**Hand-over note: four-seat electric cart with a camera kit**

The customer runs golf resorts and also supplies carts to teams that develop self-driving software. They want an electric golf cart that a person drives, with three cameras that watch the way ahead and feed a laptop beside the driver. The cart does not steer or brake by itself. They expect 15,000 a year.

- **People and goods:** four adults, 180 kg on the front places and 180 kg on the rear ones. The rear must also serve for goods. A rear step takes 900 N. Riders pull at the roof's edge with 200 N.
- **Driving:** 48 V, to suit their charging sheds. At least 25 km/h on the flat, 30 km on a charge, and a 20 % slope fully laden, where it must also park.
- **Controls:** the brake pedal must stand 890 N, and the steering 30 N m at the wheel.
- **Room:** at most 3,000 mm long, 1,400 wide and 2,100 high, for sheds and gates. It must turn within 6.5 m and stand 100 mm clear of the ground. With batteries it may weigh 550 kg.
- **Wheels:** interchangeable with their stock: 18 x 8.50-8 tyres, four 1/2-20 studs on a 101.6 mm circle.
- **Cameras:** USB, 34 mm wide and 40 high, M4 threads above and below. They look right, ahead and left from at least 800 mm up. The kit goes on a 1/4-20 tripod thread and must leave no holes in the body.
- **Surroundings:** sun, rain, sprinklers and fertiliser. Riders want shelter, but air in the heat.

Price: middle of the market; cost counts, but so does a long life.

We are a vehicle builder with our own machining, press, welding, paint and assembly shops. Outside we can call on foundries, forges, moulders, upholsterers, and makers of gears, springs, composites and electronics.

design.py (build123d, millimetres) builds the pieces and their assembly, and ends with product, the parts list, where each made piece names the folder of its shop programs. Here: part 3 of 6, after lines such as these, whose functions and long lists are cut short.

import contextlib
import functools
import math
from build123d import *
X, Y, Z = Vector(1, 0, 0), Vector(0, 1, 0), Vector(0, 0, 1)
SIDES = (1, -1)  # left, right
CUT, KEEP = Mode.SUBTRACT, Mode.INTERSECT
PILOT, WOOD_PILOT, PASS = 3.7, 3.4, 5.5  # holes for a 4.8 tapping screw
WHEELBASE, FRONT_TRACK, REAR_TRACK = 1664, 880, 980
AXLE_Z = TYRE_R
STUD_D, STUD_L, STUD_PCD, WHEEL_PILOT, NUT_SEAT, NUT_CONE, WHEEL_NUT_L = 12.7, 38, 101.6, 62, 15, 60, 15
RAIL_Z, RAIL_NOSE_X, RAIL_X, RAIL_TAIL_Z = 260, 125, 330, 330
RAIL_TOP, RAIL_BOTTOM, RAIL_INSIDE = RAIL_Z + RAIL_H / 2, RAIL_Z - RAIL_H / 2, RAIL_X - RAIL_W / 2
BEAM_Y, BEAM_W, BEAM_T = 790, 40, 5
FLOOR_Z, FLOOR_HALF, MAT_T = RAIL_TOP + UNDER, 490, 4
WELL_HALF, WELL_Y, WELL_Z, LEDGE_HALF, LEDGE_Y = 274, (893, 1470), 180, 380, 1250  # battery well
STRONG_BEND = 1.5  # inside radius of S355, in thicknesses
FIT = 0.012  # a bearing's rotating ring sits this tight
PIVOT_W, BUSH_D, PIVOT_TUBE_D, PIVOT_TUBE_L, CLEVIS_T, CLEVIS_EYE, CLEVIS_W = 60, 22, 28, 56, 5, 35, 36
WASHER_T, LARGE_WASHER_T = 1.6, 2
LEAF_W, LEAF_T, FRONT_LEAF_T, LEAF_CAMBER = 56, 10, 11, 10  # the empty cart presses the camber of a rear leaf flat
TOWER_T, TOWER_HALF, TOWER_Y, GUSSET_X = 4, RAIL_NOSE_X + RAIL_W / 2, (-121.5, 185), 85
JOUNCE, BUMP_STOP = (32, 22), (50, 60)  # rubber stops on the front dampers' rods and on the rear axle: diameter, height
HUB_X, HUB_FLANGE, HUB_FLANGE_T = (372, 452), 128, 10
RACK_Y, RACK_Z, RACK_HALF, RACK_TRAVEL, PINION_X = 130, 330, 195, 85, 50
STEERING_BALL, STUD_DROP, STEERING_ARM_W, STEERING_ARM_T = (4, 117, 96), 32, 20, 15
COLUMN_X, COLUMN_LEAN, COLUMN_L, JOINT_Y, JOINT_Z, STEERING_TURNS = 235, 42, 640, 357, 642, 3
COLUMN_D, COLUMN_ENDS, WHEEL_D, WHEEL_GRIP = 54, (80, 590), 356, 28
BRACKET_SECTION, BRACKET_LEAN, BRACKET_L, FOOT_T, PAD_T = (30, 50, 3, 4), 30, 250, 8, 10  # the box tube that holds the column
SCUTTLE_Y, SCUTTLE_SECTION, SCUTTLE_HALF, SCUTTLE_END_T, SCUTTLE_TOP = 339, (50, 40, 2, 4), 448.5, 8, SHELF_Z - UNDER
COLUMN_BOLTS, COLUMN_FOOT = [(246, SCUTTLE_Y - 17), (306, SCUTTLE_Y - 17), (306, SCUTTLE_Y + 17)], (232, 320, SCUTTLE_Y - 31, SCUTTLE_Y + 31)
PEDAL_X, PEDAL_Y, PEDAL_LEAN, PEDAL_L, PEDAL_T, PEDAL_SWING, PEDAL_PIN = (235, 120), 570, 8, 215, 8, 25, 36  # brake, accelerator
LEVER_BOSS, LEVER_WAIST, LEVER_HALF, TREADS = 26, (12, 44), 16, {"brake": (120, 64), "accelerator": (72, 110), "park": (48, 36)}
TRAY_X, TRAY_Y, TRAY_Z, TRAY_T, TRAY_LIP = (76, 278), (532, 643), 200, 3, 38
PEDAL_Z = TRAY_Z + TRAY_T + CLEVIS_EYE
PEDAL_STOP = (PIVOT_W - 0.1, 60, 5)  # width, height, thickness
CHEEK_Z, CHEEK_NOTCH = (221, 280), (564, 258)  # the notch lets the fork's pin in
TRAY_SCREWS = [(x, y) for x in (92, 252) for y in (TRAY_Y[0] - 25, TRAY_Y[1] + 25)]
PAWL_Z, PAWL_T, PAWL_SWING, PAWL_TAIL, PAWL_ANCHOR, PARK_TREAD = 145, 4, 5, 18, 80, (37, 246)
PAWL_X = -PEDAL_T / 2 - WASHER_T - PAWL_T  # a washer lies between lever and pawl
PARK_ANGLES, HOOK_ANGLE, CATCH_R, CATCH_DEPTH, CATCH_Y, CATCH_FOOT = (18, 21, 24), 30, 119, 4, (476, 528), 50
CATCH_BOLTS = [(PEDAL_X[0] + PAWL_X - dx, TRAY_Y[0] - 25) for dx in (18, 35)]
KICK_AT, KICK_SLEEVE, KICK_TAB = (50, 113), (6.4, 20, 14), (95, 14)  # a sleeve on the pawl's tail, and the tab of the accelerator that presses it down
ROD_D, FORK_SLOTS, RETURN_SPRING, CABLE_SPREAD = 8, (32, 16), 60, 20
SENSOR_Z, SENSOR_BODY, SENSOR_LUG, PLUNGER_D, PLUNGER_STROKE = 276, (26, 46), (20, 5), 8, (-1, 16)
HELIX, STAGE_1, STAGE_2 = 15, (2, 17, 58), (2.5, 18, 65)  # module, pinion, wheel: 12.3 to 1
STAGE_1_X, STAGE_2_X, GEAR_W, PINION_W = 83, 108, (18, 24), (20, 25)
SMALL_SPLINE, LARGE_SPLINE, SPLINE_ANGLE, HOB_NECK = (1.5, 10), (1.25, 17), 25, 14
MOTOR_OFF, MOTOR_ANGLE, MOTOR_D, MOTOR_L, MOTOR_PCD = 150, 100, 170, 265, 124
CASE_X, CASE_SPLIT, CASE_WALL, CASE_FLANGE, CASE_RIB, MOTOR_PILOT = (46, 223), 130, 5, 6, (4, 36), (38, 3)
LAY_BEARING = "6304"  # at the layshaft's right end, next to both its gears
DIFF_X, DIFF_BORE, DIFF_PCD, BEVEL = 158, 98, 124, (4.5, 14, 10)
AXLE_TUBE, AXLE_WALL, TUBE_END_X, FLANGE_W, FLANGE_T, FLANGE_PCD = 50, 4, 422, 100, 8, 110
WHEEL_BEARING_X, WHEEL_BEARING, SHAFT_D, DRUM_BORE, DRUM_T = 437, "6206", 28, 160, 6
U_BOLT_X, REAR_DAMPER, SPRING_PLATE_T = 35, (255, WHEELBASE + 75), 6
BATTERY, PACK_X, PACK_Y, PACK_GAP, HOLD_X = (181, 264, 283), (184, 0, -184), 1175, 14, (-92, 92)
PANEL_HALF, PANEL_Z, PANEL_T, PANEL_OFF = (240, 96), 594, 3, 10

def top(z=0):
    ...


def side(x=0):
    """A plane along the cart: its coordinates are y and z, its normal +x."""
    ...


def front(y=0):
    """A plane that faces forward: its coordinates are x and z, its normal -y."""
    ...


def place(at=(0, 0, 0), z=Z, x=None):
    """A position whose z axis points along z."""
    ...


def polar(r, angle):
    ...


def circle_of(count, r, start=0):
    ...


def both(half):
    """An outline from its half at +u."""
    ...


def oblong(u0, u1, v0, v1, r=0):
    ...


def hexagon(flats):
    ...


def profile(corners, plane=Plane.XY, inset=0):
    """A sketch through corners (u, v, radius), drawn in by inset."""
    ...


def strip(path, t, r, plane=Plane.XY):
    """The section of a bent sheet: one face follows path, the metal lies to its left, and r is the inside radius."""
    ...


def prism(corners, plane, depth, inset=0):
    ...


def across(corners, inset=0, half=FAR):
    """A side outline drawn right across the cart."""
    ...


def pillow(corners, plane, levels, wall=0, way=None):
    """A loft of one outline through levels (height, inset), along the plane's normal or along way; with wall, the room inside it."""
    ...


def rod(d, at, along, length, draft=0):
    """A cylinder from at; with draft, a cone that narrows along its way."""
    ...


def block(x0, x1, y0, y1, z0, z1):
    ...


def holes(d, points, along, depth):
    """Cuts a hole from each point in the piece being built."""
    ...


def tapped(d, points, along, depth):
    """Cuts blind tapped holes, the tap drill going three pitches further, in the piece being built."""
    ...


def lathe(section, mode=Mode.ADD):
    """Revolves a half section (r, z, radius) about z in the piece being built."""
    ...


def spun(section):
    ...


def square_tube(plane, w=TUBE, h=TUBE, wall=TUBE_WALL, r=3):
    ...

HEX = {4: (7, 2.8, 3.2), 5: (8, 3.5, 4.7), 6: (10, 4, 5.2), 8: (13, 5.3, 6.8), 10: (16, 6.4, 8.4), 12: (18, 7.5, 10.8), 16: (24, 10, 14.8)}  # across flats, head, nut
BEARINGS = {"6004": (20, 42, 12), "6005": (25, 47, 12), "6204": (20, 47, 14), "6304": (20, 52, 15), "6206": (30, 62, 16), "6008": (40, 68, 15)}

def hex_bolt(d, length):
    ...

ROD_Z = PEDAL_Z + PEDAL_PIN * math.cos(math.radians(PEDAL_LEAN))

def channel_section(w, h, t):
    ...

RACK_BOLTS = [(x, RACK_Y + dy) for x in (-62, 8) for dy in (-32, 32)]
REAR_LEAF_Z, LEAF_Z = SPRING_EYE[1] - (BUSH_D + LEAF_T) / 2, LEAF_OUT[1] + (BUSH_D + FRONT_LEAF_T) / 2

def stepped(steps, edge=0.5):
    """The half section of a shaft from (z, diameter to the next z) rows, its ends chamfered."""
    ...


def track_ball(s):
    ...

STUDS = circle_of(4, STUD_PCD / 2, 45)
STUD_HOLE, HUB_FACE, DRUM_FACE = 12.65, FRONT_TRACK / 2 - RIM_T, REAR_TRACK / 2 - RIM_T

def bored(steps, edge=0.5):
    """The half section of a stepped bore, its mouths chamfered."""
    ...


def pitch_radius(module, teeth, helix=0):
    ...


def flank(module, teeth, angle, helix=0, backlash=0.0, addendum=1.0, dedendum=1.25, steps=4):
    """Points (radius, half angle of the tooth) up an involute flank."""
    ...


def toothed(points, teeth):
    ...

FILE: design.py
def spline_outline(size, socket=False):
    """An involute spline, or under module 1 a serration with straight flanks; a socket has play on the flanks and over the tips."""
    steps = 1 if size[0] < 1 else 4 if socket else 3
    return toothed(flank(*size, SPLINE_ANGLE, 0, -0.16, 1.1, 0.95, steps) if socket else flank(*size, SPLINE_ANGLE, 0, 0.04, steps=steps), size[1])


def spline_d(size):
    return size[0] * (size[1] + 2)


def spline_neck(size):
    return math.floor(size[0] * (size[1] - 2.5))


def cut_spline(size, z0, z1):
    add(rod(2 * spline_d(size), (0, 0, z0), Z, z1 - z0) - prism(spline_outline(size), top(z0 - 1), z1 - z0 + 2), mode=CUT)


GEAR_BACKLASH = 0.16


def gear_d(module, teeth):
    return round(2 * (pitch_radius(module, teeth, HELIX) + module), 1)


def helical(module, teeth, hand, middle, width):
    """Helical teeth, one of them on +x in the middle of the face."""
    points, edges = flank(module, teeth, 20, HELIX, GEAR_BACKLASH), []
    twist = hand * math.degrees(width * math.tan(math.radians(HELIX)) / pitch_radius(module, teeth, HELIX))
    for k in range(teeth):
        up, down, after = ([Vector(*polar(r, 360 * j / teeth + s * a - twist / 2), middle - width / 2) for r, a in points[::-s]] for j, s in ((k, -1), (k, 1), (k + 1, -1)))
        edges += [Edge.make_spline(up), Edge.make_line(up[-1], down[0]), Edge.make_spline(down), Edge.make_line(down[-1], after[0])]
    return Solid.extrude_linear_with_rotation(Face(Wire(edges)), (0, 0, middle - width / 2), Z * width, twist)


def bevel_teeth(teeth, mate):
    """The cone of a straight bevel gear's teeth, its apex at the origin."""
    module, cone = BEVEL[0], math.atan2(teeth, mate)
    length = module * math.hypot(teeth, mate) / 2
    points = [(math.tan(cone + math.atan(r / length - math.tan(cone))), a / math.cos(cone)) for r, a in flank(module, teeth / math.cos(cone), 25, 0, 0.35, 0.8, 1.0, 3)]
    points[0] = (points[0][0], points[0][1] + 1.2)
    return Solid.make_loft([profile(toothed([(r * z, a) for r, a in points], teeth), top(z)).outer_wire() for z in (5, 52)], True)


# ---------------------------------------------------------------- transaxle

AXLE = place((0, WHEELBASE, AXLE_Z), X, Y)
LAY_OFF, INPUT_OFF = (pitch_radius(m, a + b, HELIX) for m, a, b in (STAGE_2, STAGE_1))
LAY_ANGLE = MOTOR_ANGLE - math.degrees(math.acos((MOTOR_OFF ** 2 + LAY_OFF ** 2 - INPUT_OFF ** 2) / (2 * MOTOR_OFF * LAY_OFF)))
MOTOR_AT, LAY_AT = polar(MOTOR_OFF, MOTOR_ANGLE), polar(LAY_OFF, LAY_ANGLE)
INPUT_ANGLE = math.degrees(math.atan2(MOTOR_AT[1] - LAY_AT[1], MOTOR_AT[0] - LAY_AT[0]))
LAY_TURN = LAY_ANGLE + 180 + 180 / STAGE_2[1]  # each wheel is turned so that its teeth stand in mesh
CARRIER = AXLE * Rot(0, 0, LAY_ANGLE % (360 / STAGE_2[2]))
LAYSHAFT = AXLE * Pos(*LAY_AT) * Rot(0, 0, LAY_TURN)
INPUT = AXLE * Pos(*MOTOR_AT) * Rot(0, 0, INPUT_ANGLE + 180 + (180 + (INPUT_ANGLE - LAY_TURN) * STAGE_1[2]) / STAGE_1[1])
SMALL_SEAT, LARGE_SEAT, END_FLOAT = 11, 7, 0.3  # from the outside of the case to its bearings; the left bores are deeper by the float
JOURNALS = (CASE_X[0] + SMALL_SEAT + 12, CASE_X[1] - SMALL_SEAT - 12)
LAY_BEARING_D, LAY_BEARING_W = BEARINGS[LAY_BEARING][1:]
DIFF_JOURNALS = (CASE_X[0] + LARGE_SEAT + 15, CASE_X[1] - LARGE_SEAT - 15)
MOTOR_BOLTS = [(MOTOR_AT[0] + x, MOTOR_AT[1] + y) for x, y in circle_of(3, MOTOR_PCD / 2, INPUT_ANGLE + 240)]
FLANGE_BOLTS, DIFF_BOLTS = circle_of(4, FLANGE_PCD / 2, 45), circle_of(6, DIFF_PCD / 2, 30)
CASE_ROOM = [((0, 0), 92), (LAY_AT, 67), (MOTOR_AT, 74)]

def hull(circles):
    """Corners (x, y, radius) of the outline that is drawn tight round circles (centre, radius)."""
    normals = [math.atan2(b[1] - a[1], b[0] - a[0]) - math.acos((r - q) / math.dist(a, b)) for (a, r), (b, q) in zip(circles, circles[1:] + circles[:1])]
    turns = [(normals[k - 1], (normals[k] - normals[k - 1]) % math.tau) for k in range(len(circles))]
    return [(c[0] + r * math.cos(a + t / 2) / math.cos(t / 2), c[1] + r * math.sin(a + t / 2) / math.cos(t / 2), r) for (c, r), (a, t) in zip(circles, turns)]


CASE_BOLTS = [(c[0] + polar(r + 15, a)[0], c[1] + polar(r + 15, a)[1]) for (c, r), angles in zip(CASE_ROOM, ((190, 240, 290, 340), (-5, 42), (70, 125, 180))) for a in angles]
CASE_DOWELS = [polar(CASE_ROOM[0][1] + 15, 265), (MOTOR_AT[0] + polar(CASE_ROOM[2][1] + 15, 98)[0], MOTOR_AT[1] + polar(CASE_ROOM[2][1] + 15, 98)[1])]
DOWEL_SLOT = 7  # the left half takes the upper dowel in a slot that points at the lower one
CASE_BOSS, FLANGE_THREAD = 16, 14
PLUGS = {"fill": (-68, 0), "drain": (0, -70), "breather": (MOTOR_AT[0], MOTOR_AT[1] + 48)}  # in the left half; the oil stands level with the first
CASE_SPOKES = [*(((0, 0), polar(120, angle)) for angle in range(-195, 46, 30)), ((0, 0), (-62, 62)), ((-130, 62), (-11, 62)), ((0, 0), LAY_AT), ((0, 0), MOTOR_AT), (LAY_AT, MOTOR_AT)]


def case_outline(s):
    return [(s * x, y, r) for x, y, r in hull(CASE_ROOM)]


def case_depth(s):
    return CASE_X[1] - CASE_SPLIT if s > 0 else CASE_SPLIT - CASE_X[0]


def case_bores(s):
    """Each bearing boss of a half: its centre, its diameter, and the (height, diameter) steps of its bore from the inside out. The right half is seen from its own side."""
    d, play = case_depth(s), END_FLOAT * (s > 0)
    blind = [(d - SMALL_SEAT - 12, 42), (d - SMALL_SEAT + play, 38), (d - CASE_WALL, 0)]
    sealed = [blind[0], (d - SMALL_SEAT, MOTOR_PILOT[0]), (d, 0)]  # one bore takes the seal and centres the motor
    axle = [(d - LARGE_SEAT - 15, 68), (d - LARGE_SEAT + play, 61), (d - CASE_WALL, AXLE_TUBE + 0.1), (d, 0)]
    lay = blind if s > 0 else [(blind[0][0], LAY_BEARING_D), (blind[0][0] + LAY_BEARING_W, LAY_BEARING_D - 7), blind[2]]
    return [((0, 0), 77, axle), ((s * LAY_AT[0], LAY_AT[1]), lay[0][1] + 8, lay), ((s * MOTOR_AT[0], MOTOR_AT[1]), 50, blind if s > 0 else sealed)]


def case_threads(s):
    """The size and the places of the threads that go through a half's wall: the plugs' or the motor's."""
    return (12, list(PLUGS.values())) if s > 0 else (8, [(-x, y) for x, y in MOTOR_BOLTS])


def dowel_holes(s):
    return [(s * x, y, 0) for x, y in (CASE_DOWELS[:1] if s > 0 else CASE_DOWELS)]


def dowel_slot():
    lower, upper = (Vector(at) for at in CASE_DOWELS)
    return profile(oblong(-DOWEL_SLOT / 2, DOWEL_SLOT / 2, -3, 3, 2.99), Plane(upper, upper - lower, Z))


def case_form(s):
    outline, d = case_outline(s), case_depth(s)
    tub = pillow(outline, top(), [(0, -CASE_WALL), (d - 5, -3), (d, 1)])
    return tub + pillow(outline, top(), [(0, -23), (CASE_FLANGE, -22.6)])


def case_ribs(s):
    """Spokes lead the axle's bending moment from the flange's bolts to the rim; they stop short of what turns."""
    d, (t, high), spokes = case_depth(s), CASE_RIB, []
    for a, b in CASE_SPOKES:
        a, b = (Vector(s * x, y, d - CASE_WALL - high) for x, y in (a, b))
        spokes.append(pillow(oblong(0, (b - a).length, -t / 2, t / 2), Plane(a, b - a, Z), [(0, 0), (high + 1, -1)]))
    swept = (DIFF_OUTSIDE[1][1] + 6, 58, 58) if s > 0 else (84, gear_d(STAGE_1[0], STAGE_1[2]) + 8, 58)
    return spokes[0] + spokes[1:] - [rod(clear, (*at, steps[0][0] + 1), -Z, high, -1.5) for (at, _, steps), clear in zip(case_bores(s), swept)]


def case_room(s):
    outline, d = case_outline(s), case_depth(s)
    room = pillow(outline, top(-2), [(0, -0.5), (d - CASE_WALL - 1, 1.6), (d - CASE_WALL + 2, 4)])
    posts = [rod(outside, (*at, steps[0][0]), Z, 30, -1.5) for at, outside, steps in case_bores(s)]
    size, points = case_threads(s)
    posts += [rod(1.75 * size, (x, y, d - CASE_BOSS), Z, CASE_BOSS, -1.5) for x, y in points] + [rod(14, (x, y, d - FLANGE_THREAD - 8), Z, FLANGE_THREAD + 8, -1.5) for x, y in FLANGE_BOLTS]
    return room - posts - case_ribs(s)


def make_case(s):
    """A die-cast half of the gear case: z points out from the split."""
    d, (size, points) = case_depth(s), case_threads(s)
    with BuildPart() as case:
        add(case_form(s))
        add(case_room(s), mode=CUT)
        for at, _, steps in case_bores(s):
            add([rod(bore, (*at, z), Z, end - z) for (z, bore), (end, _) in zip(steps, steps[1:])], mode=CUT)
        tapped(8, [(x, y, d) for x, y in FLANGE_BOLTS], -Z, FLANGE_THREAD)
        holes(size, [(x, y, d) for x, y in points], -Z, CASE_BOSS)
        holes(6.6, [(s * x, y, 0) for x, y in CASE_BOLTS], Z, CASE_FLANGE)
        holes(6, dowel_holes(s), Z, CASE_FLANGE)
        if s > 0:
            extrude(dowel_slot(), CASE_FLANGE, mode=CUT)
    return case.part


def make_breather():
    with BuildPart() as breather:
        add([hex_bolt(12, 16), rod(14, (0, 0, HEX[12][1]), Z, 8)])
    return breather.part


def face_of(middle, width):
    return middle - width / 2, middle + width / 2


INPUT_SPLINE, INPUT_TEETH = (CASE_X[0] - 40, CASE_X[0] - 1 - HOB_NECK), face_of(STAGE_1_X, PINION_W[0])
INPUT_SHAFT = [(INPUT_SPLINE[0], spline_d(SMALL_SPLINE)), (INPUT_SPLINE[1], spline_neck(SMALL_SPLINE)), (CASE_X[0] - 1, 20 + FIT), (JOURNALS[0], 26), (INPUT_TEETH[0], gear_d(*STAGE_1[:2])), (INPUT_TEETH[1], 26), (JOURNALS[1], 20 + FIT), (JOURNALS[1] + 12, 0)]
LAY_TEETH, LAY_GEAR, FINAL_TEETH, LAY_SEAT, KEY_W = face_of(STAGE_2_X, PINION_W[1]), face_of(STAGE_1_X, GEAR_W[0]), face_of(STAGE_2_X, GEAR_W[1]), 26, 8
LAY_SHAFT = [(JOURNALS[0] - LAY_BEARING_W, 20 + FIT), (JOURNALS[0], LAY_SEAT + 0.03), (LAY_GEAR[1], 33), (LAY_TEETH[0], gear_d(*STAGE_2[:2])), (LAY_TEETH[1], 26), (JOURNALS[1], 20 + FIT), (JOURNALS[1] + 12, 0)]
KEY_L, KEY_DEPTH = 16, 4


def blank_under(steps, teeth):
    """A shaft's section with its gear turned down to the shaft, for the teeth to stand on."""
    return stepped([(z, 27 if z == teeth[0] else d) for z, d in steps])


def make_input_shaft():
    with BuildPart() as shaft:
        lathe(blank_under(INPUT_SHAFT, INPUT_TEETH))
        add(helical(*STAGE_1[:2], 1, STAGE_1_X, PINION_W[0]))
        cut_spline(SMALL_SPLINE, *INPUT_SPLINE)
    return shaft.part


def key_shape(height):
    return prism(oblong(-KEY_W / 2, KEY_W / 2, *face_of(STAGE_1_X, KEY_L), KEY_W / 2 - 0.01), side(LAY_SEAT / 2 - KEY_DEPTH), height)


def make_layshaft():
    with BuildPart() as shaft:
        lathe(blank_under(LAY_SHAFT, LAY_TEETH))
        add(helical(*STAGE_2[:2], -1, STAGE_2_X, PINION_W[1]))
        add(key_shape(8), mode=CUT)
    return shaft.part


def make_key():
    with BuildPart() as key:
        add(key_shape(7))
    return key.part


KEYWAY_TO = LAY_SEAT / 2 + 3.3


def make_lay_gear():
    with BuildPart() as gear:
        add(helical(STAGE_1[0], STAGE_1[2], -1, STAGE_1_X, GEAR_W[0]))
        lathe(bored([(LAY_GEAR[0], LAY_SEAT), (LAY_GEAR[1], 0)]), CUT)
        add(block(0, KEYWAY_TO, -KEY_W / 2, KEY_W / 2, *LAY_GEAR), mode=CUT)
    return gear.part


SIDE_BACK, SIDE_HUB, SIDE_HUB_L, SPIDER_BACK, CROSS_PIN, CROSS_PIN_L = 35, 32, 14, 42.5, 16, 120
THRUST_WASHER, THRUST_PAD_D, OIL_WINDOW = (SIDE_HUB + 0.4, 56, 1), 34, 24
SIDE_SEAT = SIDE_BACK + THRUST_WASHER[2]
SPIDER_BORE = CROSS_PIN + 0.2  # the play outlasts the quench
FINAL_GEAR = [(DIFF_JOURNALS[0] - 15, 40 + FIT), (DIFF_JOURNALS[0], 48), (FINAL_TEETH[0], gear_d(STAGE_2[0], STAGE_2[2])), (FINAL_TEETH[1], DIFF_BORE - 0.1), (DIFF_X - SIDE_SEAT, 0)]
DIFF_OUTSIDE = [(FINAL_TEETH[1], DIFF_PCD + 14), (FINAL_TEETH[1] + 8, DIFF_BORE + 12), (DIFF_JOURNALS[1] - 2, 48), (DIFF_JOURNALS[1], 40 + FIT), (DIFF_JOURNALS[1] + 15, 0)]
DIFF_INSIDE = [(FINAL_TEETH[1], DIFF_BORE), (DIFF_X + SIDE_SEAT, SIDE_HUB), (DIFF_JOURNALS[1] + 15, 0)]


def make_final_gear():
    with BuildPart() as gear:
        lathe(stepped([(z, DIFF_BORE + 2 if z == FINAL_TEETH[0] else d) for z, d in FINAL_GEAR]))
        add(helical(STAGE_2[0], STAGE_2[2], 1, STAGE_2_X, GEAR_W[1]))
        lathe(bored([(FINAL_GEAR[0][0], SIDE_HUB), FINAL_GEAR[-1]]), CUT)
        holes(6, [(x, y, FINAL_TEETH[0]) for x, y in DIFF_BOLTS], Z, GEAR_W[1])
    return gear.part


def make_differential_case():
    with BuildPart() as case:
        lathe(stepped(DIFF_OUTSIDE))
        lathe(bored(DIFF_INSIDE), CUT)
        holes(6.6, [(x, y, FINAL_TEETH[1]) for x, y in DIFF_BOLTS], Z, 8)
        holes(CROSS_PIN, [(-CROSS_PIN_L / 2, 0, DIFF_X)], X, CROSS_PIN_L)
        holes(OIL_WINDOW, [(0, -CROSS_PIN_L / 2, DIFF_X)], Y, CROSS_PIN_L)
    return case.part


SIDE_GEAR_R, SPIDER_R = 32, 22


def side_gear_form():
    rim = spun([(0, 17.2), (18.8, 17.2), (22.6, 12.2), (SIDE_GEAR_R, 12.2), (SIDE_GEAR_R, SIDE_BACK - 0.1), (0, SIDE_BACK - 0.1)])
    return (rim & bevel_teeth(*BEVEL[1:])) + rod(SIDE_HUB - 0.2, (0, 0, SIDE_BACK - 1), Z, SIDE_HUB_L + 1)


def make_side_gear():
    with BuildPart() as gear:
        add(side_gear_form())
        extrude(profile(spline_outline(LARGE_SPLINE, True)), 60, mode=CUT)
    return gear.part


def spider_form():
    rim = spun([(0, 22.5), (12.1, 22.5), (17.2, 18.9), (SPIDER_R, 18.9), (SPIDER_R, SPIDER_BACK), (0, SPIDER_BACK)])
    return rim & (bevel_teeth(BEVEL[2], BEVEL[1]) + spun([(0, 32.8), (16.7, 32.8), (29.6, 43.7), (0, 43.7)]))


def make_spider_gear():
    with BuildPart() as gear:
        add(spider_form())
        holes(SPIDER_BORE, [(0, 0, 0)], Z, SPIDER_BACK)
    return gear.part


THRUST_PAD_T, THRUST_PAD_FLAT = DIFF_BORE / 2 - SPIDER_BACK - 0.1, 1  # the flat on its crown lets the oil in


def thrust_pad_form():
    return rod(THRUST_PAD_D, (0, 0, THRUST_PAD_FLAT), Z, THRUST_PAD_T - THRUST_PAD_FLAT) & rod(DIFF_BORE, (-THRUST_PAD_D, 0, DIFF_BORE / 2), X, 2 * THRUST_PAD_D)


def make_thrust_pad():
    """Its crown lies in the bore of the differential's case, and a spider gear runs on its flat face."""
    with BuildPart() as pad:
        add(thrust_pad_form())
        holes(SPIDER_BORE, [(0, 0, 0)], Z, THRUST_PAD_T)
    return pad.part


DRUM_WEB = DRUM_FACE - DRUM_T
SHAFT_FLANGE, SHAFT_END, SHAFT_SHOULDER = (DRUM_WEB - HUB_FLANGE_T, DRUM_WEB), DRUM_FACE + 9.5, 38
JOURNAL_D, SEAT_D, SEAT_W = BEARINGS[WHEEL_BEARING]
COLLAR_D, COLLAR_L, AXLE_SEAL_D = 40, 14, 52  # a pressed collar keeps the bearing on the shaft, and the seal runs on it


def half_shaft_steps(s):
    """Measured outward from the middle of the cart."""
    inner = s * DIFF_X + 18
    shank = [(inner, spline_d(LARGE_SPLINE)), (inner + 31, spline_neck(LARGE_SPLINE)), (inner + 31 + HOB_NECK, SHAFT_D)]
    return [*shank, (WHEEL_BEARING_X - COLLAR_L, JOURNAL_D + FIT), (WHEEL_BEARING_X + SEAT_W, SHAFT_SHOULDER), (SHAFT_FLANGE[0], HUB_FLANGE), (SHAFT_FLANGE[1], WHEEL_PILOT), (SHAFT_END, 0)]


SHAFT_FILLETS = (1, 8)  # at the bearing's shoulder and behind the flange


def journal_section(d):
    """From the shank to the back of the flange: r, z and fillet."""
    start, shoulder = WHEEL_BEARING_X - COLLAR_L, WHEEL_BEARING_X + SEAT_W
    return [(SHAFT_D / 2, start), (d / 2, start + 2), (d / 2, shoulder, SHAFT_FILLETS[0]), (SHAFT_SHOULDER / 2, shoulder), (SHAFT_SHOULDER / 2, SHAFT_FLANGE[0], SHAFT_FILLETS[1])]


def make_half_shaft(s):
    """One forging with the wheel's flange: it is thickest where the wheel bends it most."""
    steps = half_shaft_steps(s)
    section = stepped(steps, 1)
    with BuildPart() as shaft:
        lathe([*section[:7], *journal_section(JOURNAL_D + FIT), *section[-6:]])
        cut_spline(LARGE_SPLINE, steps[0][0], steps[1][0])
        holes(STUD_HOLE, [(x, y, SHAFT_FLANGE[0]) for x, y in STUDS], Z, HUB_FLANGE_T)
    return shaft.part


def make_bearing_collar():
    with BuildPart() as collar:
        lathe([(JOURNAL_D / 2 - 0.02, 0), (COLLAR_D / 2 - 1, 0), (COLLAR_D / 2, 2), (COLLAR_D / 2, COLLAR_L), (JOURNAL_D / 2 + 0.5, COLLAR_L), (JOURNAL_D / 2 - 0.02, COLLAR_L - 0.5)])
    return collar.part


def tube_start(s):
    return (CASE_X[1] if s > 0 else -CASE_X[0]) - CASE_WALL + 1


def make_axle_tube(s):
    with BuildPart() as tube:
        lathe(oblong(AXLE_TUBE / 2 - AXLE_WALL, AXLE_TUBE / 2, tube_start(s), TUBE_END_X))
    return tube.part


def make_axle_flange():
    with BuildPart() as flange:
        extrude(profile(oblong(-FLANGE_W / 2 - 2, FLANGE_W / 2 + 2, -FLANGE_W / 2 - 2, FLANGE_W / 2 + 2, 13)), FLANGE_T)
        holes(AXLE_TUBE + 0.3, [(0, 0, 0)], Z, FLANGE_T)
        holes(9, [(x, y, 0) for x, y in FLANGE_BOLTS], Z, FLANGE_T)
    return flange.part


BRAKE_X = TUBE_END_X - 10
HOUSING_OUTSIDE = [(BRAKE_X, SEAT_D + 12), (WHEEL_BEARING_X + SEAT_W + 7, 0)]
HOUSING_BORE = [(BRAKE_X, AXLE_TUBE + 0.2), (TUBE_END_X, AXLE_TUBE - 2 * AXLE_WALL), (TUBE_END_X + 2, AXLE_SEAL_D), (WHEEL_BEARING_X, SEAT_D), HOUSING_OUTSIDE[-1]]
CLIP_GROOVE = (SEAT_D + 3, WHEEL_BEARING_X + SEAT_W, 2.15)


def make_bearing_housing():
    with BuildPart() as housing:
        lathe(stepped(HOUSING_OUTSIDE))
        lathe(bored(HOUSING_BORE), CUT)
        holes(CLIP_GROOVE[0], [(0, 0, CLIP_GROOVE[1])], Z, CLIP_GROOVE[2])
    return housing.part


DRUM_LIP, DRUM_HOLE, DRUM_STUD_HOLE = 428, WHEEL_PILOT + 0.1, 13.5
DRUM_INSIDE = [(DRUM_LIP, DRUM_BORE), (DRUM_WEB - 7, DRUM_BORE - 8), (DRUM_WEB, DRUM_HOLE), (DRUM_FACE, 0)]
DRUM_OUTSIDE = [(0, DRUM_LIP), (86.2, DRUM_LIP), (87.5, DRUM_FACE - 7), (80, DRUM_FACE), (0, DRUM_FACE)]


def make_brake_drum():
    """It sits on the half shaft's pilot, and the wheel nuts clamp it."""
    with BuildPart() as drum:
        lathe(DRUM_OUTSIDE)
        lathe(bored(DRUM_INSIDE), CUT)
        holes(DRUM_STUD_HOLE, [(x, y, DRUM_WEB) for x, y in STUDS], Z, DRUM_T)
    return drum.part


BRAKE_PIVOT, BRAKE_LEVER, BRAKE_LEVER_X, BRAKE_CRANK = 66, 42, 370, 16  # lever and lugs are cranked inboard, away from the tyre


def make_brake_plate():
    """A backing plate with two shoes, their anchor, their adjuster and a lug for the cable's sheath on either side."""
    tip = BRAKE_PIVOT + BRAKE_LEVER
    with BuildPart() as plate:
        lathe([(38, BRAKE_X), (76, BRAKE_X), (87, BRAKE_X + 11), (87, BRAKE_X + 14), (85, BRAKE_X + 14), (75, BRAKE_X + 3), (38, BRAKE_X + 3)])
        for s in SIDES:
            for section in (oblong(72, DRUM_BORE / 2 - 0.4, DRUM_LIP + 3, DRUM_LIP + 43), oblong(63, 73, 448, 451)):
                revolve(profile(section, Plane.XZ.rotated((0, 0, 90 * s + 15))), Axis.Z, 150)
            add(block(-24, 24, s * 58, s * 73, BRAKE_X + 2, 456))
            extrude(profile([(-53, BRAKE_X + 1), (-53, 398), (-80, 382), (-100, BRAKE_LEVER_X - 5), (-tip - 6, BRAKE_LEVER_X - 5, 4), (-tip - 6, BRAKE_LEVER_X + 5, 4), (-88, 393), (-68, BRAKE_X + 1)], side(30 * s - 5)), 10)
        holes(7, [(-50, -tip, BRAKE_LEVER_X)], X, 100)
        holes(9, [(x, y, BRAKE_X) for x, y in FLANGE_BOLTS], Z, 3)
        holes(12.1, [(0, -BRAKE_PIVOT, BRAKE_X)], Z, 50)
    return plate.part


def make_brake_lever():
    hub = BRAKE_LEVER_X + BRAKE_CRANK
    with BuildPart() as lever:
        extrude(profile([(-11, 11, 10), (11, 11, 10), (7, -BRAKE_LEVER - 6, 6), (-7, -BRAKE_LEVER - 6, 6)], top(BRAKE_LEVER_X - 3)), BRAKE_CRANK + 6)
        extrude(strip([(14, hub + 2), (-14, hub + 2), (-34, BRAKE_LEVER_X + 2), (-BRAKE_LEVER - 9, BRAKE_LEVER_X + 2)], 4, 4, side(-15)), 30, mode=KEEP)
        add([rod(18, (0, 0, hub), Z, BRAKE_X - hub - 9), rod(12, (0, 0, hub), Z, 456.1 - hub), rod(16, (0, 0, BRAKE_X - 2), Z, 1.9), rod(14, (0, 0, 456.1), Z, 2)])
    return lever.part


PERCH_H = AXLE_Z - REAR_LEAF_Z - LEAF_T / 2


def make_perch(hole):
    """A saddle on the axle tube: under it for the leaf, whose centre bolt's head lies in the hole, or over it and tapped for the rubber buffer."""
    with BuildPart() as perch:
        extrude(strip([(-LEAF_W / 2, PERCH_H - 10), (-LEAF_W / 2, 0), (LEAF_W / 2, 0), (LEAF_W / 2, PERCH_H - 10)], CLEVIS_T, CLEVIS_T, front(36)), 72)
        holes(AXLE_TUBE + 0.1, [(-LEAF_W, 0, PERCH_H)], X, 2 * LEAF_W)
        holes(hole, [(0, 0, 0)], Z, CLEVIS_T)
    return perch.part


def make_rubber_buffer():
    d, high = BUMP_STOP
    with BuildPart() as buffer:
        lathe([(0, -15), (4, -15), (4, 0), (d / 2, 0), (0.42 * d, high, 14), (0, high)])
    return buffer.part


U_BOLT_R, U_BOLT_LEG = AXLE_TUBE / 2 + 5, 80


def make_u_bolt():
    with BuildPart() as bolt:
        revolve(Plane((0, U_BOLT_R, 0)) * Face(Wire.make_circle(5)), Axis.X, 180)
        add([rod(10, (0, s * U_BOLT_R, 0), -Z, U_BOLT_LEG) for s in SIDES])
    return bolt.part


def make_spring_plate():
    x, y = REAR_DAMPER[0] - RAIL_X, REAR_DAMPER[1] - WHEELBASE
    with BuildPart() as plate:
        extrude(profile([(50, -46, 10), (50, 46, 10), (-32, 46, 12), (-46, y + 24, 12), (x - 24, y + 24, 12), (x - 24, y - 30, 20), (-52, -46, 12)], top(-SPRING_PLATE_T / 2)), SPRING_PLATE_T)
        holes(11, [(a * U_BOLT_X, b * U_BOLT_R, -SPRING_PLATE_T) for a in SIDES for b in SIDES], Z, 2 * SPRING_PLATE_T)
        holes(16, [(0, 0, -SPRING_PLATE_T)], Z, 2 * SPRING_PLATE_T)
    return plate.part


MOTOR_END = CASE_X[0] - MOTOR_L
MOTOR_TERMINALS = {"A1": (MOTOR_END + 40, 78), "A2": (MOTOR_END + 40, 118), "F1": (MOTOR_END + 100, 86), "F2": (MOTOR_END + 100, 110)}  # along the axle, degrees round


def make_motor_frame():
    face, end, r = CASE_X[0], MOTOR_END, MOTOR_D / 2
    spigot, tip = MOTOR_PILOT[0] / 2 - 0.02, face + MOTOR_PILOT[1] - 0.5
    with BuildPart() as frame:
        lathe([(15.05, tip), (spigot - 0.5, tip), (spigot, tip - 0.5), (spigot, face), (r - 3, face), (r, face - 3), (r, face - 22), (r - 2, face - 22), (r - 2, end + 24), (r, end + 24), (r, end + 5), (r - 5, end), (15.05, end), (15.05, end + 22), (55, end + 22), (55, face - 20), (15.05, face - 20)])
        holes(9, [(x - MOTOR_AT[0], y - MOTOR_AT[1], end) for x, y in MOTOR_BOLTS], Z, MOTOR_L)
        for z, angle in MOTOR_TERMINALS.values():
            add([rod(d, (*polar(r - 4, angle), z), (*polar(1, angle), 0), h) for d, h in ((16, 10), (8, 24))])
    return frame.part


def make_motor_armature():
    face, end = CASE_X[0], MOTOR_END
    with BuildPart() as armature:
        lathe([(0, end + 10), (15, end + 10), (15, end + 22.1), (22, end + 22.1), (22, end + 28), (36, end + 28), (36, end + 66), (54.4, end + 76), (54.4, face - 40), (22, face - 26), (22, face - 20.1), (15, face - 20.1), (15, face - 3), (0, face - 3)])
        extrude(profile(spline_outline(SMALL_SPLINE, True), top(INPUT_SPLINE[0] - 2)), 50, mode=CUT)
    return armature.part


def make_speed_sensor():
    with BuildPart() as sensor:
        lathe([(0, 8), (15.05, 8), (15.05, 0), (21, 0), (20, -8), (0, -8)])
    return sensor.part


# ---------------------------------------------------------------- steering

JOINT = Vector(COLUMN_X, JOINT_Y, JOINT_Z)
COLUMN_WAY = Vector(0, *polar(1, 90 - COLUMN_LEAN))
RACK_AT = Vector(PINION_X, RACK_Y, RACK_Z)
PINION_AT = RACK_AT + X.cross(JOINT - RACK_AT).normalized() * 18
SHAFT_WAY, SHAFT_L = (JOINT - PINION_AT).normalized(), (JOINT - PINION_AT).length
CROSS_PIN_A = COLUMN_WAY.cross(SHAFT_WAY).normalized()
CROSS_PIN_B = CROSS_PIN_A.cross(SHAFT_WAY)
COLUMN, PINION = place(JOINT, COLUMN_WAY), place(PINION_AT, SHAFT_WAY, CROSS_PIN_A)
YOKE_SOCKET, YOKE_SLIP, CROSS_HALF, PINCH = (28, 62), 7, 24, (16, 52, 16)  # each spline can slide in its yoke until the pinch bolt (off the axis, from the joint, grip) is tight
PINION_NECK, LOWER_JOINT = 61, 137  # along the pinion's axis
YOKE_SPLINE = (YOKE_SOCKET[0] + YOKE_SLIP, YOKE_SOCKET[1])
STEERING_SPLINE = (0.5, 36)  # the 3/4 in x 36 steering spline of the pinion, both universal joints and the wheel
SPLINE_D, SPLINE_NECK = spline_d(STEERING_SPLINE), 16.5  # the hob runs out in a neck just under the teeth's root
LOWER_SPLINES = [(LOWER_JOINT + YOKE_SPLINE[0], LOWER_JOINT + YOKE_SPLINE[1]), (SHAFT_L - YOKE_SPLINE[1], SHAFT_L - YOKE_SPLINE[0])]
LOWER_SHAFT = [(LOWER_SPLINES[0][0], SPLINE_D), (LOWER_SPLINES[0][1], SPLINE_NECK), (LOWER_SPLINES[0][1] + HOB_NECK, SPLINE_D), (LOWER_SPLINES[1][0] - HOB_NECK, SPLINE_NECK), (LOWER_SPLINES[1][0], SPLINE_D), (LOWER_SPLINES[1][1], 0)]
HUB_FROM, ARMATURE_T, WHEEL_RING = COLUMN_L - 36, 6, (8, 14)
COLUMN_SHAFT = [(YOKE_SPLINE[0], SPLINE_D), (YOKE_SPLINE[1], SPLINE_NECK), (YOKE_SPLINE[1] + HOB_NECK, 20 + FIT), (COLUMN_ENDS[0] + 14, 24), (COLUMN_ENDS[1] - 14, 20 + FIT), (HUB_FROM, SPLINE_NECK), (HUB_FROM + HOB_NECK, SPLINE_D), (COLUMN_L - 4, 8), (COLUMN_L - 1, 10), (COLUMN_L + 17, 0)]
COLUMN_BORE = [(COLUMN_ENDS[0], 47 - 2 * FIT), (COLUMN_ENDS[0] + 14, 45), (COLUMN_ENDS[1] - 14, 47 - 2 * FIT), (COLUMN_ENDS[1], 0)]


def make_splined_shaft(steps):
    with BuildPart() as shaft:
        lathe(stepped(steps, 0.8))
        for (z, d), (end, _) in zip(steps, steps[1:]):
            if d == SPLINE_D and end - z < 40:
                cut_spline(STEERING_SPLINE, z, end)
    return shaft.part


def make_column_tube():
    with BuildPart() as tube:
        add(rod(COLUMN_D, (0, 0, COLUMN_ENDS[0]), Z, COLUMN_ENDS[1] - COLUMN_ENDS[0]))
        lathe(bored(COLUMN_BORE), CUT)
    return tube.part


BRACKET = Pos(COLUMN_X + (COLUMN_D + BRACKET_SECTION[0]) / 2, SCUTTLE_Y, SCUTTLE_TOP + PAD_T + FOOT_T) * Rot(-BRACKET_LEAN, 0, 0)


def make_column_bracket():
    """A box tube with a mitred foot; the column is welded along its side."""
    with BuildPart() as bracket:
        extrude(square_tube(top(-50), *BRACKET_SECTION), BRACKET_L + 50)
        split(bisect_by=Plane((0, 0, 0), X, (0, *polar(1, 90 + BRACKET_LEAN))))
    return bracket.part


def make_column_plate(t, hole):
    """The foot of the column's bracket, or the tapped pad under it."""
    with BuildPart() as plate:
        extrude(profile(oblong(*COLUMN_FOOT, 6)), t)
        holes(hole, [(x, y, 0) for x, y in COLUMN_BOLTS], Z, t)
    return plate.part


def make_joint_yoke():
    with BuildPart() as yoke:
        lathe([(0, 22), (14, 22), (14, YOKE_SOCKET[1]), (0, YOKE_SOCKET[1])])
        extrude(profile(both([(CROSS_HALF - 6, 22, 5), (CROSS_HALF - 6, 0), (CROSS_HALF, 0), (CROSS_HALF, 30, 12)]), front(7)), 14)
        add([rod(14, (s * CROSS_HALF, 0, 0), -s * X, 6) for s in SIDES])
        add(block(-PINCH[2] / 2, PINCH[2] / 2, 10, PINCH[0] + 7, PINCH[1] - 9, PINCH[1] + 9))
        add(block(-1, 1, 0, 30, YOKE_SPLINE[0], YOKE_SOCKET[1]), mode=CUT)
        holes(6.6, [(-20, *PINCH[:2])], X, 40)
        for s in SIDES:
            holes(12.5, [(s * PINCH[2] / 2, *PINCH[:2])], s * X, 10)
        holes(9.1, [(-CROSS_HALF, 0, 0)], X, 2 * CROSS_HALF)
        extrude(profile(spline_outline(STEERING_SPLINE, True), top(YOKE_SOCKET[0])), 40, mode=CUT)
    return yoke.part


def make_joint_cross():
    with BuildPart() as cross:
        for way in (X, Y):
            add([rod(9, way * -CROSS_HALF, way, 2 * CROSS_HALF), rod(11, way * (6.1 - CROSS_HALF), way, 2 * CROSS_HALF - 12.2)])
        add(rod(15, (0, 0, -6), Z, 12))
    return cross.part


WHEEL_HUB = [(HUB_FROM, 36), (COLUMN_L - ARMATURE_T / 2, 0)]


def make_wheel_hub():
    with BuildPart() as hub:
        lathe(stepped(WHEEL_HUB))
        extrude(profile(spline_outline(STEERING_SPLINE, True), top(HUB_FROM)), 40, mode=CUT)
    return hub.part


SPOKES, WHEEL_R = (0, 180, 90), (WHEEL_D - WHEEL_GRIP) / 2
CARD_SCREWS = [(s * 34, 0) for s in SIDES]


def make_wheel_armature():
    with BuildPart() as armature:
        with BuildSketch(top(-ARMATURE_T / 2)):
            Circle(48)
            for angle in SPOKES:
                add(Rot(0, 0, angle) * profile([(0, -23), (WHEEL_R, -13), (WHEEL_R, 13), (0, 23)]))
            Circle(WHEEL_R - WHEEL_RING[0] / 2, mode=KEEP)
            fillet([v for v in vertices() if math.hypot(v.X, v.Y) < 50 and min(abs(v.X), abs(v.Y)) > 1], 8)
        extrude(amount=ARMATURE_T)
        holes(10.5, [(0, 0, -5)], Z, 10)
        holes(5.5, [(x, y, -5) for x, y in CARD_SCREWS], Z, 10)
    return armature.part


def make_wheel_ring():
    """A hoop of flat bar, on edge to a pull along the column."""
    t, h = WHEEL_RING
    with BuildPart() as hoop:
        lathe(oblong(WHEEL_R - t / 2, WHEEL_R + t / 2, -h / 2, h / 2))
    return hoop.part


def wheel_grip_form():
    rim = Solid.make_torus(WHEEL_R, WHEEL_GRIP / 2, Plane.XY).rotate(Axis.Z, 270)
    spokes = [Rot(0, 0, a) * Solid.make_loft([profile([(44, -42, 4), (WHEEL_R + 2, -22), (WHEEL_R + 2, 22), (44, 42, 4)], top(z), inset).outer_wire() for z, inset in ((-9, 3), (0, 0), (9, 3))], True) for a in SPOKES]
    return rim + spokes


def make_wheel_grip():
    with BuildPart() as grip:
        add(wheel_grip_form())
        add([make_wheel_armature(), make_wheel_ring()], mode=CUT)
    return grip.part


CARD_OUTLINE = [(-88, 74, 30), (-104, -40, 30), (-30, -62, 10), (-28, -82, 6), (28, -82, 6), (30, -62, 10), (104, -40, 30), (88, 74, 30)]


def card_shell(wall=0):
    return pillow(CARD_OUTLINE, top(8), [(0, 0), (13, 0.5), (18, 4)], wall)


def card_posts():
    return [rod(8.4, (x, y, ARMATURE_T / 2), Z, 22, -0.6) for x, y in CARD_SCREWS]


def card_form():
    return card_shell() + card_posts()


def card_cores():
    return [card_shell(2.5) - card_posts(), block(-200, 200, -200, 200, -50, 9.5) - card_posts(), *(rod(PILOT, (x, y, 0), Z, 23.5, 0.5) for x, y in CARD_SCREWS)]


def make_card_holder():
    with BuildPart() as holder:
        add(card_form())
        add(card_cores(), mode=CUT)
    return holder.part


RACK_END, BALL_D = RACK_HALF - 15 - RACK_TRAVEL, 18


def make_rack_housing():
    foot = RAIL_TOP + TOWER_T
    with BuildPart() as housing:
        add([rod(44, (18 - RACK_END, RACK_Y, RACK_Z), X, 2 * RACK_END - 36), rod(38, (-RACK_END, RACK_Y, RACK_Z), X, 2 * RACK_END), PINION * rod(36, (0, 0, -18), Z, 78), block(-68, 14, RACK_Y - 14, RACK_Y + 14, foot, RACK_Z)])
        extrude(profile(oblong(-74, 20, RACK_Y - 43, RACK_Y + 43, 10), top(foot)), 8)
        holes(22.1, [(-RACK_END, RACK_Y, RACK_Z)], X, 2 * RACK_END)
        add([PINION * rod(13.1, (0, 0, -13), Z, 80), PINION * rod(22.2, (0, 0, 29.9), Z, 14.2)], mode=CUT)
        holes(9, [(x, y, foot) for x, y in RACK_BOLTS], Z, 8)
    return housing.part


def make_rack_pinion():
    end = LOWER_JOINT - YOKE_SPLINE[0]
    with BuildPart() as pinion:
        lathe([(0, -12), (6.5, -12), (6.5, 30), (11, 30), (11, 44), (6.5, 44), (6.5, PINION_NECK), (SPLINE_D / 2, PINION_NECK), (SPLINE_D / 2, end), (0, end)])
        cut_spline(STEERING_SPLINE, PINION_NECK + 6, end)
    return pinion.part


def ball_room(mouth):
    """The room for a ball at the origin and for its neck, which swings in a cone toward +z."""
    return Solid.make_sphere(BALL_D / 2 + 0.05) + spun([(0, 0), (0.1, 0), (*polar(30, 90 - mouth),), (0, 30)])


def make_rack_bar():
    with BuildPart() as bar:
        add(rod(22, (-RACK_HALF, 0, 0), X, 2 * RACK_HALF))
        for s in SIDES:
            add(rod(28, (s * (RACK_HALF - 15), 0, 0), s * X, 20))
            add(place((s * RACK_HALF, 0, 0), s * X) * ball_room(66), mode=CUT)
    return bar.part


def make_bellows():
    folds = [(27 - 3.5 * (k % 2 == 0), 22 + 6 * k) for k in range(10)]
    with BuildPart() as bellows:
        lathe([(19, 0), (21, 0), (21, 16), *folds, *((r - 2, z) for r, z in folds[::-1]), (19, 16)])
    return bellows.part


TIE_L = math.dist((RACK_HALF, RACK_Y, RACK_Z), tuple(track_ball(1).position))


def tie_rod(s):
    """z runs from the ball on the rack to the ball on the steering arm, x down."""
    inner, outer = Vector(s * RACK_HALF, RACK_Y, RACK_Z), track_ball(s).position
    return place(inner, outer - inner, -Z)


def make_tie_rod():
    with BuildPart() as piece:
        Sphere(BALL_D / 2)
        add([rod(9, (0, 0, 0), Z, 25), rod(12, (0, 0, 24), Z, TIE_L - 46)])
    return piece.part

def make_tie_rod_end():
    with BuildPart() as end:
        add([rod(28, (-13, 0, TIE_L), X, 18), rod(17, (0, 0, TIE_L - 48), Z, 36)])
        add(place((0, 0, TIE_L), X) * ball_room(66), mode=CUT)
        holes(12, [(0, 0, TIE_L - 48)], Z, 30)
    return end.part


def make_ball_stud():
    with BuildPart() as stud:
        Sphere(BALL_D / 2)
        lathe([(0, 0), (4.5, 0), (4.5, -16), (9, 6 - STUD_DROP), (9, -STUD_DROP), (5, -STUD_DROP), (5, -STUD_DROP - 29), (0, -STUD_DROP - 29)])
    return stud.part


def make_jam_nut(d):
    with BuildPart() as piece:
        extrude(profile(hexagon(HEX[d][0])), d / 2)
        holes(d, [(0, 0, 0)], Z, d / 2)
    return piece.part


# ---------------------------------------------------------------- pedals

TREAD_BOLTS, TREAD_OFF, TREAD_T = (PEDAL_L - 14, PEDAL_L - 42), 30, 6
TREAD_BEND = 10
ROD_SLOT, ROD_THREAD = ROD_D + 0.6, (22, 30)
SENSOR = place((PEDAL_X[1], TRAY_Y[0], SENSOR_Z), -Y)  # on the tray's front wall, z forward
CHEEK_X = [PEDAL_X[0] + s * (PIVOT_W + CLEVIS_T) / 2 for s in SIDES]


def pedal(k):
    """x is the pedal's pivot, z runs up its lever."""
    return Pos(PEDAL_X[k], PEDAL_Y, PEDAL_Z) * Rot(-PEDAL_LEAN, 0, 0)


def make_pedal_tray():
    (y0, y1), under = TRAY_Y, RAIL_TOP - TRAY_T
    with BuildPart() as tray_:
        extrude(strip([(y0 - TRAY_LIP, under), (y0, under), (y0, TRAY_Z), (y1, TRAY_Z), (y1, under), (y1 + TRAY_LIP, under)], TRAY_T, 3, side(TRAY_X[0])), TRAY_X[1] - TRAY_X[0])
        holes(6.6, [(x, y, under) for x, y in TRAY_SCREWS + CATCH_BOLTS], Z, TRAY_T)
        for x in PEDAL_X:
            extrude(profile(oblong(x - 5, x + 5, ROD_Z - ROD_SLOT / 2, ROD_Z + ROD_SLOT / 2, 4), front(y1)), TRAY_T, mode=CUT)
        for x in CHEEK_X:
            for y in (y1, y0 + TRAY_T):
                extrude(profile(oblong(x - CLEVIS_T / 2 - 0.2, x + CLEVIS_T / 2 + 0.2, CHEEK_Z[0] - 0.5, CHEEK_Z[1] + 0.5, 0.8), front(y)), TRAY_T, mode=CUT)
        for d, dx in ((PLUNGER_D + 2, 0), (5.5, SENSOR_LUG[0]), (5.5, -SENSOR_LUG[0])):
            holes(d, [(PEDAL_X[1] + dx, y0, SENSOR_Z)], Y, TRAY_T)
    return tray_.part


def make_pedal_cheek():
    """Carries the brake pedal's pivot through both walls of the tray and butts on the cross member, which holds the cables' sheaths."""
    (low, high), nose_y, tail_y = CHEEK_Z, TRAY_Y[0] - 2, BEAM_Y - BEAM_W / 2
    outline = [(nose_y, low), (tail_y, low), (tail_y, RAIL_TOP - 0.5), (720, RAIL_TOP - 0.5, 20), (695, high, 20), (610, high, 20), (*CHEEK_NOTCH, 4), (CHEEK_NOTCH[0], high, 4), (nose_y, high)]
    with BuildPart() as cheek:
        extrude(profile(outline, top(-CLEVIS_T / 2)), CLEVIS_T)
        holes(10.2, [(PEDAL_Y, PEDAL_Z, -CLEVIS_T)], Z, 2 * CLEVIS_T)
    return cheek.part


def make_pedal_stop():
    """Catches the brake pedal's lever ahead of the floor; y runs down from its upper edge."""
    w, h, t = PEDAL_STOP
    with BuildPart() as plate:
        extrude(profile(oblong(-w / 2, w / 2, 0, h)), t)
    return plate.part


def make_pedal_lever():
    with BuildPart() as lever:
        extrude(profile(both([(LEVER_BOSS, -LEVER_BOSS, 25), (LEVER_BOSS, LEVER_WAIST[0], 20), (LEVER_HALF, LEVER_WAIST[1], 30), (LEVER_HALF, PEDAL_L, 6)]), side(-PEDAL_T / 2)), PEDAL_T)
        holes(PIVOT_TUBE_D + 0.2, [(-5, 0, 0)], X, 10)
        holes(ROD_D + 0.2, [(-5, 0, PEDAL_PIN)], X, 10)
        holes(6, [(-5, 0, z) for z in (*TREAD_BOLTS, PAWL_ANCHOR)], X, 10)
        holes(6.2, [(-5, 0, PAWL_Z)], X, 10)
    return lever.part


def make_pedal_plate(kind):
    """An L whose short leg lies on the lever; its tread faces +y and reaches toward +x."""
    w, h = TREADS[kind]
    with BuildPart() as plate:
        extrude(strip([(w, TREAD_OFF), (0, TREAD_OFF), (0, -14)], TREAD_T, TREAD_BEND, top(-h / 2)), h)
        if kind == "accelerator":
            reach, high = KICK_TAB
            extrude(profile([(w - 1, -h / 2), (reach, -h / 2, 2), (reach, high - h / 2, 6), (w, 2 * high - h / 2), (w - 1, 2 * high - h / 2)], front(TREAD_OFF)), TREAD_T)
        holes(6.6, [(0, 0, s * (TREAD_BOLTS[0] - TREAD_BOLTS[1]) / 2) for s in SIDES], X, TREAD_T)
    return plate.part


def swung(y, z, angle):
    """A point of the pawl, turned about its pivot."""
    point = Vector(y, z - PAWL_Z).rotate(Axis.Z, angle)
    return point.X, point.Y + PAWL_Z


def on_ratchet(rise, angle):
    """A point over the root of the catch's teeth, so many degrees forward about the pedal's pivot."""
    return polar(CATCH_R + rise, 90 + angle)


TAIL_HALF = 6
ANCHOR_OFF, TAIL_L = polar(PAWL_Z - PAWL_ANCHOR, PAWL_TAIL)
PAWL_SPRING, PAWL_SPRING_ROOM = round(ANCHOR_OFF - TAIL_HALF - 3.5, 1), (4.4, 6)


def make_park_pawl():
    """Pressing its tread drops the undercut hook into the catch. The brake, pressed again, or the accelerator's tab frees it, and the spring on its tail lifts it against the tread's upper bolt."""
    (off, z), (w, h) = PARK_TREAD, TREADS["park"]
    hook = [swung(*on_ratchet(rise, HOOK_ANGLE + a), -PAWL_SWING) for rise, a in ((20, 1), (15, 3.2), (6, 2.6), (0, 0.5), (0, 0), (9, 0.5))]
    tail = [(*swung(u, PAWL_Z + v, -PAWL_TAIL), r) for u, v, r in ((3, -11, 10), (13, -TAIL_HALF, 6), (TAIL_L + 9, -TAIL_HALF, 4), (52, -25, 9), (70, -22, 8), (65, -3, 9), (36, 9, 20), (2, 11, 8))]
    arm = [(-5, PAWL_Z + 20, 6), (-3, TREAD_BOLTS[0] - 6), (-3, PEDAL_L, 8), (8, z - h / 2, 6), (off + 5, z - h / 2), (off + 5, z + h / 2), (12, z + h / 2, 10), (-20, PEDAL_L + 5, 20), (-20, PAWL_Z + 8, 12)]
    with BuildPart() as pawl:
        extrude(strip([(w, off), (0, off), (0, -100)], PAWL_T, STRONG_BEND * PAWL_T, top(PEDAL_L)), 2 * h)
        add(block(0, PAWL_T, -100, 100, PAWL_ANCHOR, PEDAL_L))
        add(across(hook + tail + arm), mode=KEEP)
        holes(6.2, [(0, 0, PAWL_Z), (0, *KICK_AT)], X, PAWL_T)
        holes(3, [(0, *swung(TAIL_L, PAWL_Z - 1, -PAWL_TAIL))], X, PAWL_T)
    return pawl.part


def make_park_catch():
    """Three undercut teeth about the brake pedal's pivot, on a foot. An arc keeps the hook up until the brake is on."""
    floor, (y0, y1) = FLOOR_Z - PEDAL_Z, (y - PEDAL_Y for y in CATCH_Y)
    teeth = [on_ratchet(rise, HOOK_ANGLE - PEDAL_LEAN + angle + a) for angle in PARK_ANGLES for rise, a in ((0, -2), (CATCH_DEPTH, -0.4), (CATCH_DEPTH, 0.2), (0, 0))]
    guard = [on_ratchet(CATCH_DEPTH + 1.6, HOOK_ANGLE - PEDAL_LEAN + a) for a in (-1, 3, 7, 11, 15)]
    with BuildPart() as catch:
        extrude(strip([(PAWL_T - CATCH_FOOT, floor), (PAWL_T, floor), (PAWL_T, CATCH_R + 10)], PAWL_T, STRONG_BEND * PAWL_T, front(y1)), y1 - y0)
        add(across([(y0, 0), (y1, 0), (y1, guard[0][1] - 2), *guard, *teeth[1:], (y0, teeth[-1][1] - 6)]), mode=KEEP)
        holes(6.6, [(x - PEDAL_X[0] - PAWL_X, y - PEDAL_Y, floor) for x, y in CATCH_BOLTS], Z, PAWL_T)
    return catch.part


def pedal_pad_section(kind):
    h = TREADS[kind][1]
    ribs = round(h / 12)
    return [(0, h / 2), (0, -h / 2), *((t, h * ((k + f) / ribs - 0.5)) for k in range(ribs) for t, f in ((3, 0), (5, 0.2), (5, 0.8))), (3, h / 2)]


def make_pedal_pad(kind):
    with BuildPart() as pad:
        extrude(profile(pedal_pad_section(kind), side(TREAD_T + TREAD_BEND)), TREADS[kind][0] - TREAD_T - TREAD_BEND)
    return pad.part


ROD_Y = PEDAL_Y + PEDAL_PIN * math.sin(math.radians(PEDAL_LEAN))
SPRING_Y = (TRAY_Y[1] + LARGE_WASHER_T, TRAY_Y[1] + LARGE_WASHER_T + RETURN_SPRING)  # between two washers
SPRING_NUT_Y, FORK_BOSS = SPRING_Y[1] + LARGE_WASHER_T, 2 * ROD_D
ROD_L = round(SPRING_NUT_Y + 18 - ROD_Y - FORK_SLOTS[0])
EQUALISER_Y, EQUALISER_T, EQUALISER_HALF = SPRING_NUT_Y + ROD_D / 2 + FORK_BOSS + FORK_SLOTS[1], 8, 12
EQUALISER_SWING = round(math.degrees(math.acos(EQUALISER_HALF / math.hypot(FORK_SLOTS[1], ROD_D)) - math.atan2(ROD_D, FORK_SLOTS[1])), 1)  # until it meets the root of its fork


def make_fork_head(slot):
    """DIN 71752 G 8: its pin lies along x, its thread along z."""
    with BuildPart() as fork:
        extrude(profile(oblong(-ROD_D, ROD_D, -10, slot + 4, 3), side(-ROD_D)), 2 * ROD_D)
        add(rod(14, (0, 0, slot), Z, FORK_BOSS))
        add(block(-PEDAL_T / 2 - 0.1, PEDAL_T / 2 + 0.1, -ROD_D, ROD_D, -10, slot), mode=CUT)
        holes(ROD_D, [(0, 0, slot)], Z, FORK_BOSS)
        holes(ROD_D + 0.04, [(-ROD_D, 0, 0)], X, 2 * ROD_D)
    return fork.part


def make_fork_pin():
    with BuildPart() as pin:
        lathe([(0, -20), (ROD_D / 2 - 1, -20), (ROD_D / 2, -19), (ROD_D / 2, 0), (7, 0), (7, 2), (6, 3), (0, 3)])
    return pin.part


def make_pedal_rod():
    with BuildPart() as piece:
        lathe(oblong(0, ROD_D / 2, 0, ROD_L))
    return piece.part


def make_equaliser():
    """It rocks on its pin, so that both cables pull alike; their nipples hang in its ends."""
    with BuildPart() as bar:
        extrude(profile(oblong(-CABLE_SPREAD - 9, CABLE_SPREAD + 9, -EQUALISER_HALF, EQUALISER_HALF, 11), top(-EQUALISER_T / 2)), EQUALISER_T)
        holes(ROD_D + 0.2, [(0, 0, -EQUALISER_T)], Z, 2 * EQUALISER_T)
        holes(7, [(s * CABLE_SPREAD, 0, -EQUALISER_T) for s in SIDES], Z, 2 * EQUALISER_T)
    return bar.part


def plunger_reach():
    """From the sensor's face to the middle of the plunger's round tip, which lies on the slanted edge of the accelerator's lever."""
    slant = math.atan2(LEVER_BOSS - LEVER_HALF, LEVER_WAIST[1] - LEVER_WAIST[0])
    off, lean = LEVER_BOSS * math.cos(slant) + LEVER_WAIST[0] * math.sin(slant) + PLUNGER_D / 2, slant + math.radians(PEDAL_LEAN)
    return PEDAL_Y - TRAY_Y[0] - (off - (SENSOR_Z - PEDAL_Z) * math.sin(lean)) / math.cos(lean)


PLUNGER_COLLAR = (12, 16)


def make_throttle_sensor():
    """A Hall sensor with an idle switch, which reads the magnet in its sprung plunger."""
    (w, length), (lug, t) = SENSOR_BODY, SENSOR_LUG
    near, far = PLUNGER_COLLAR[0] + PLUNGER_STROKE[0], PLUNGER_COLLAR[1] + PLUNGER_STROKE[1]
    with BuildPart() as sensor:
        extrude(profile(oblong(-lug - 7, lug + 7, -9, 9, 7)), t)
        extrude(profile(oblong(-w / 2, w / 2, -w / 2, w / 2, 4)), length)
        lathe([(0, 0), (PLUNGER_D / 2 + 0.1, 0), (PLUNGER_D / 2 + 0.1, near), (7.1, near), (7.1, far), (0, far)], CUT)
        holes(5.5, [(s * lug, 0, 0) for s in SIDES], Z, t)
    return sensor.part


def make_throttle_plunger():
    r, tip = PLUNGER_D / 2, -plunger_reach()
    with BuildPart() as plunger:
        lathe([(0, tip), (r, tip), (r, PLUNGER_COLLAR[0]), (7, PLUNGER_COLLAR[0]), (7, PLUNGER_COLLAR[1]), (0, PLUNGER_COLLAR[1])])
        with Locations((0, 0, tip)):
            Sphere(r)
    return plunger.part


# ---------------------------------------------------------------- electrics

WELL_DRAFT = math.atan2(11, 594)
PANEL = place((0, WELL_Y[1] + (PANEL_Z - WELL_Z - 6) * math.tan(WELL_DRAFT), PANEL_Z), (0, -math.cos(WELL_DRAFT), math.sin(WELL_DRAFT))) * Pos(0, 0, PANEL_OFF)  # y up, z forward
BATTERY_LID, BATTERY_POST, HOLD_DOWN = 250, (58, 88), (50, 20, 3)
UNITS = {"Controller": ((-95, 8), (190, 130, 62), 5), "Contactor": ((88, 22), (52, 62, 66), 4), "Converter": ((110, -58), (90, 48, 32), 4), "Tow switch": ((178, 25), (34, 56, 40), 0), "Buzzer": ((39, 55), (26, 28, 22), 2)}  # place, size, terminals


def make_battery():
    w, length, high = BATTERY
    with BuildPart() as battery:
        extrude(profile(oblong(-w / 2, w / 2, -length / 2, length / 2, 8), inset=2), BATTERY_LID - 22)
        extrude(profile(oblong(-w / 2, w / 2, -length / 2, length / 2, 8), top(BATTERY_LID - 22)), 22)
        extrude(profile(oblong(-20, 20, -95, 95, 18), top(BATTERY_LID)), 16)
        for s in SIDES:
            add([rod(d, (s * BATTERY_POST[0], s * BATTERY_POST[1], BATTERY_LID), Z, h) for d, h in ((24, 12), (7.9, high - BATTERY_LID))])
    return battery.part


def make_hold_down():
    with BuildPart() as bar:
        extrude(profile(channel_section(*HOLD_DOWN), side(-265)), 530)
        holes(9, [(x, 0, 0) for x in HOLD_X], Z, HOLD_DOWN[2])
    return bar.part
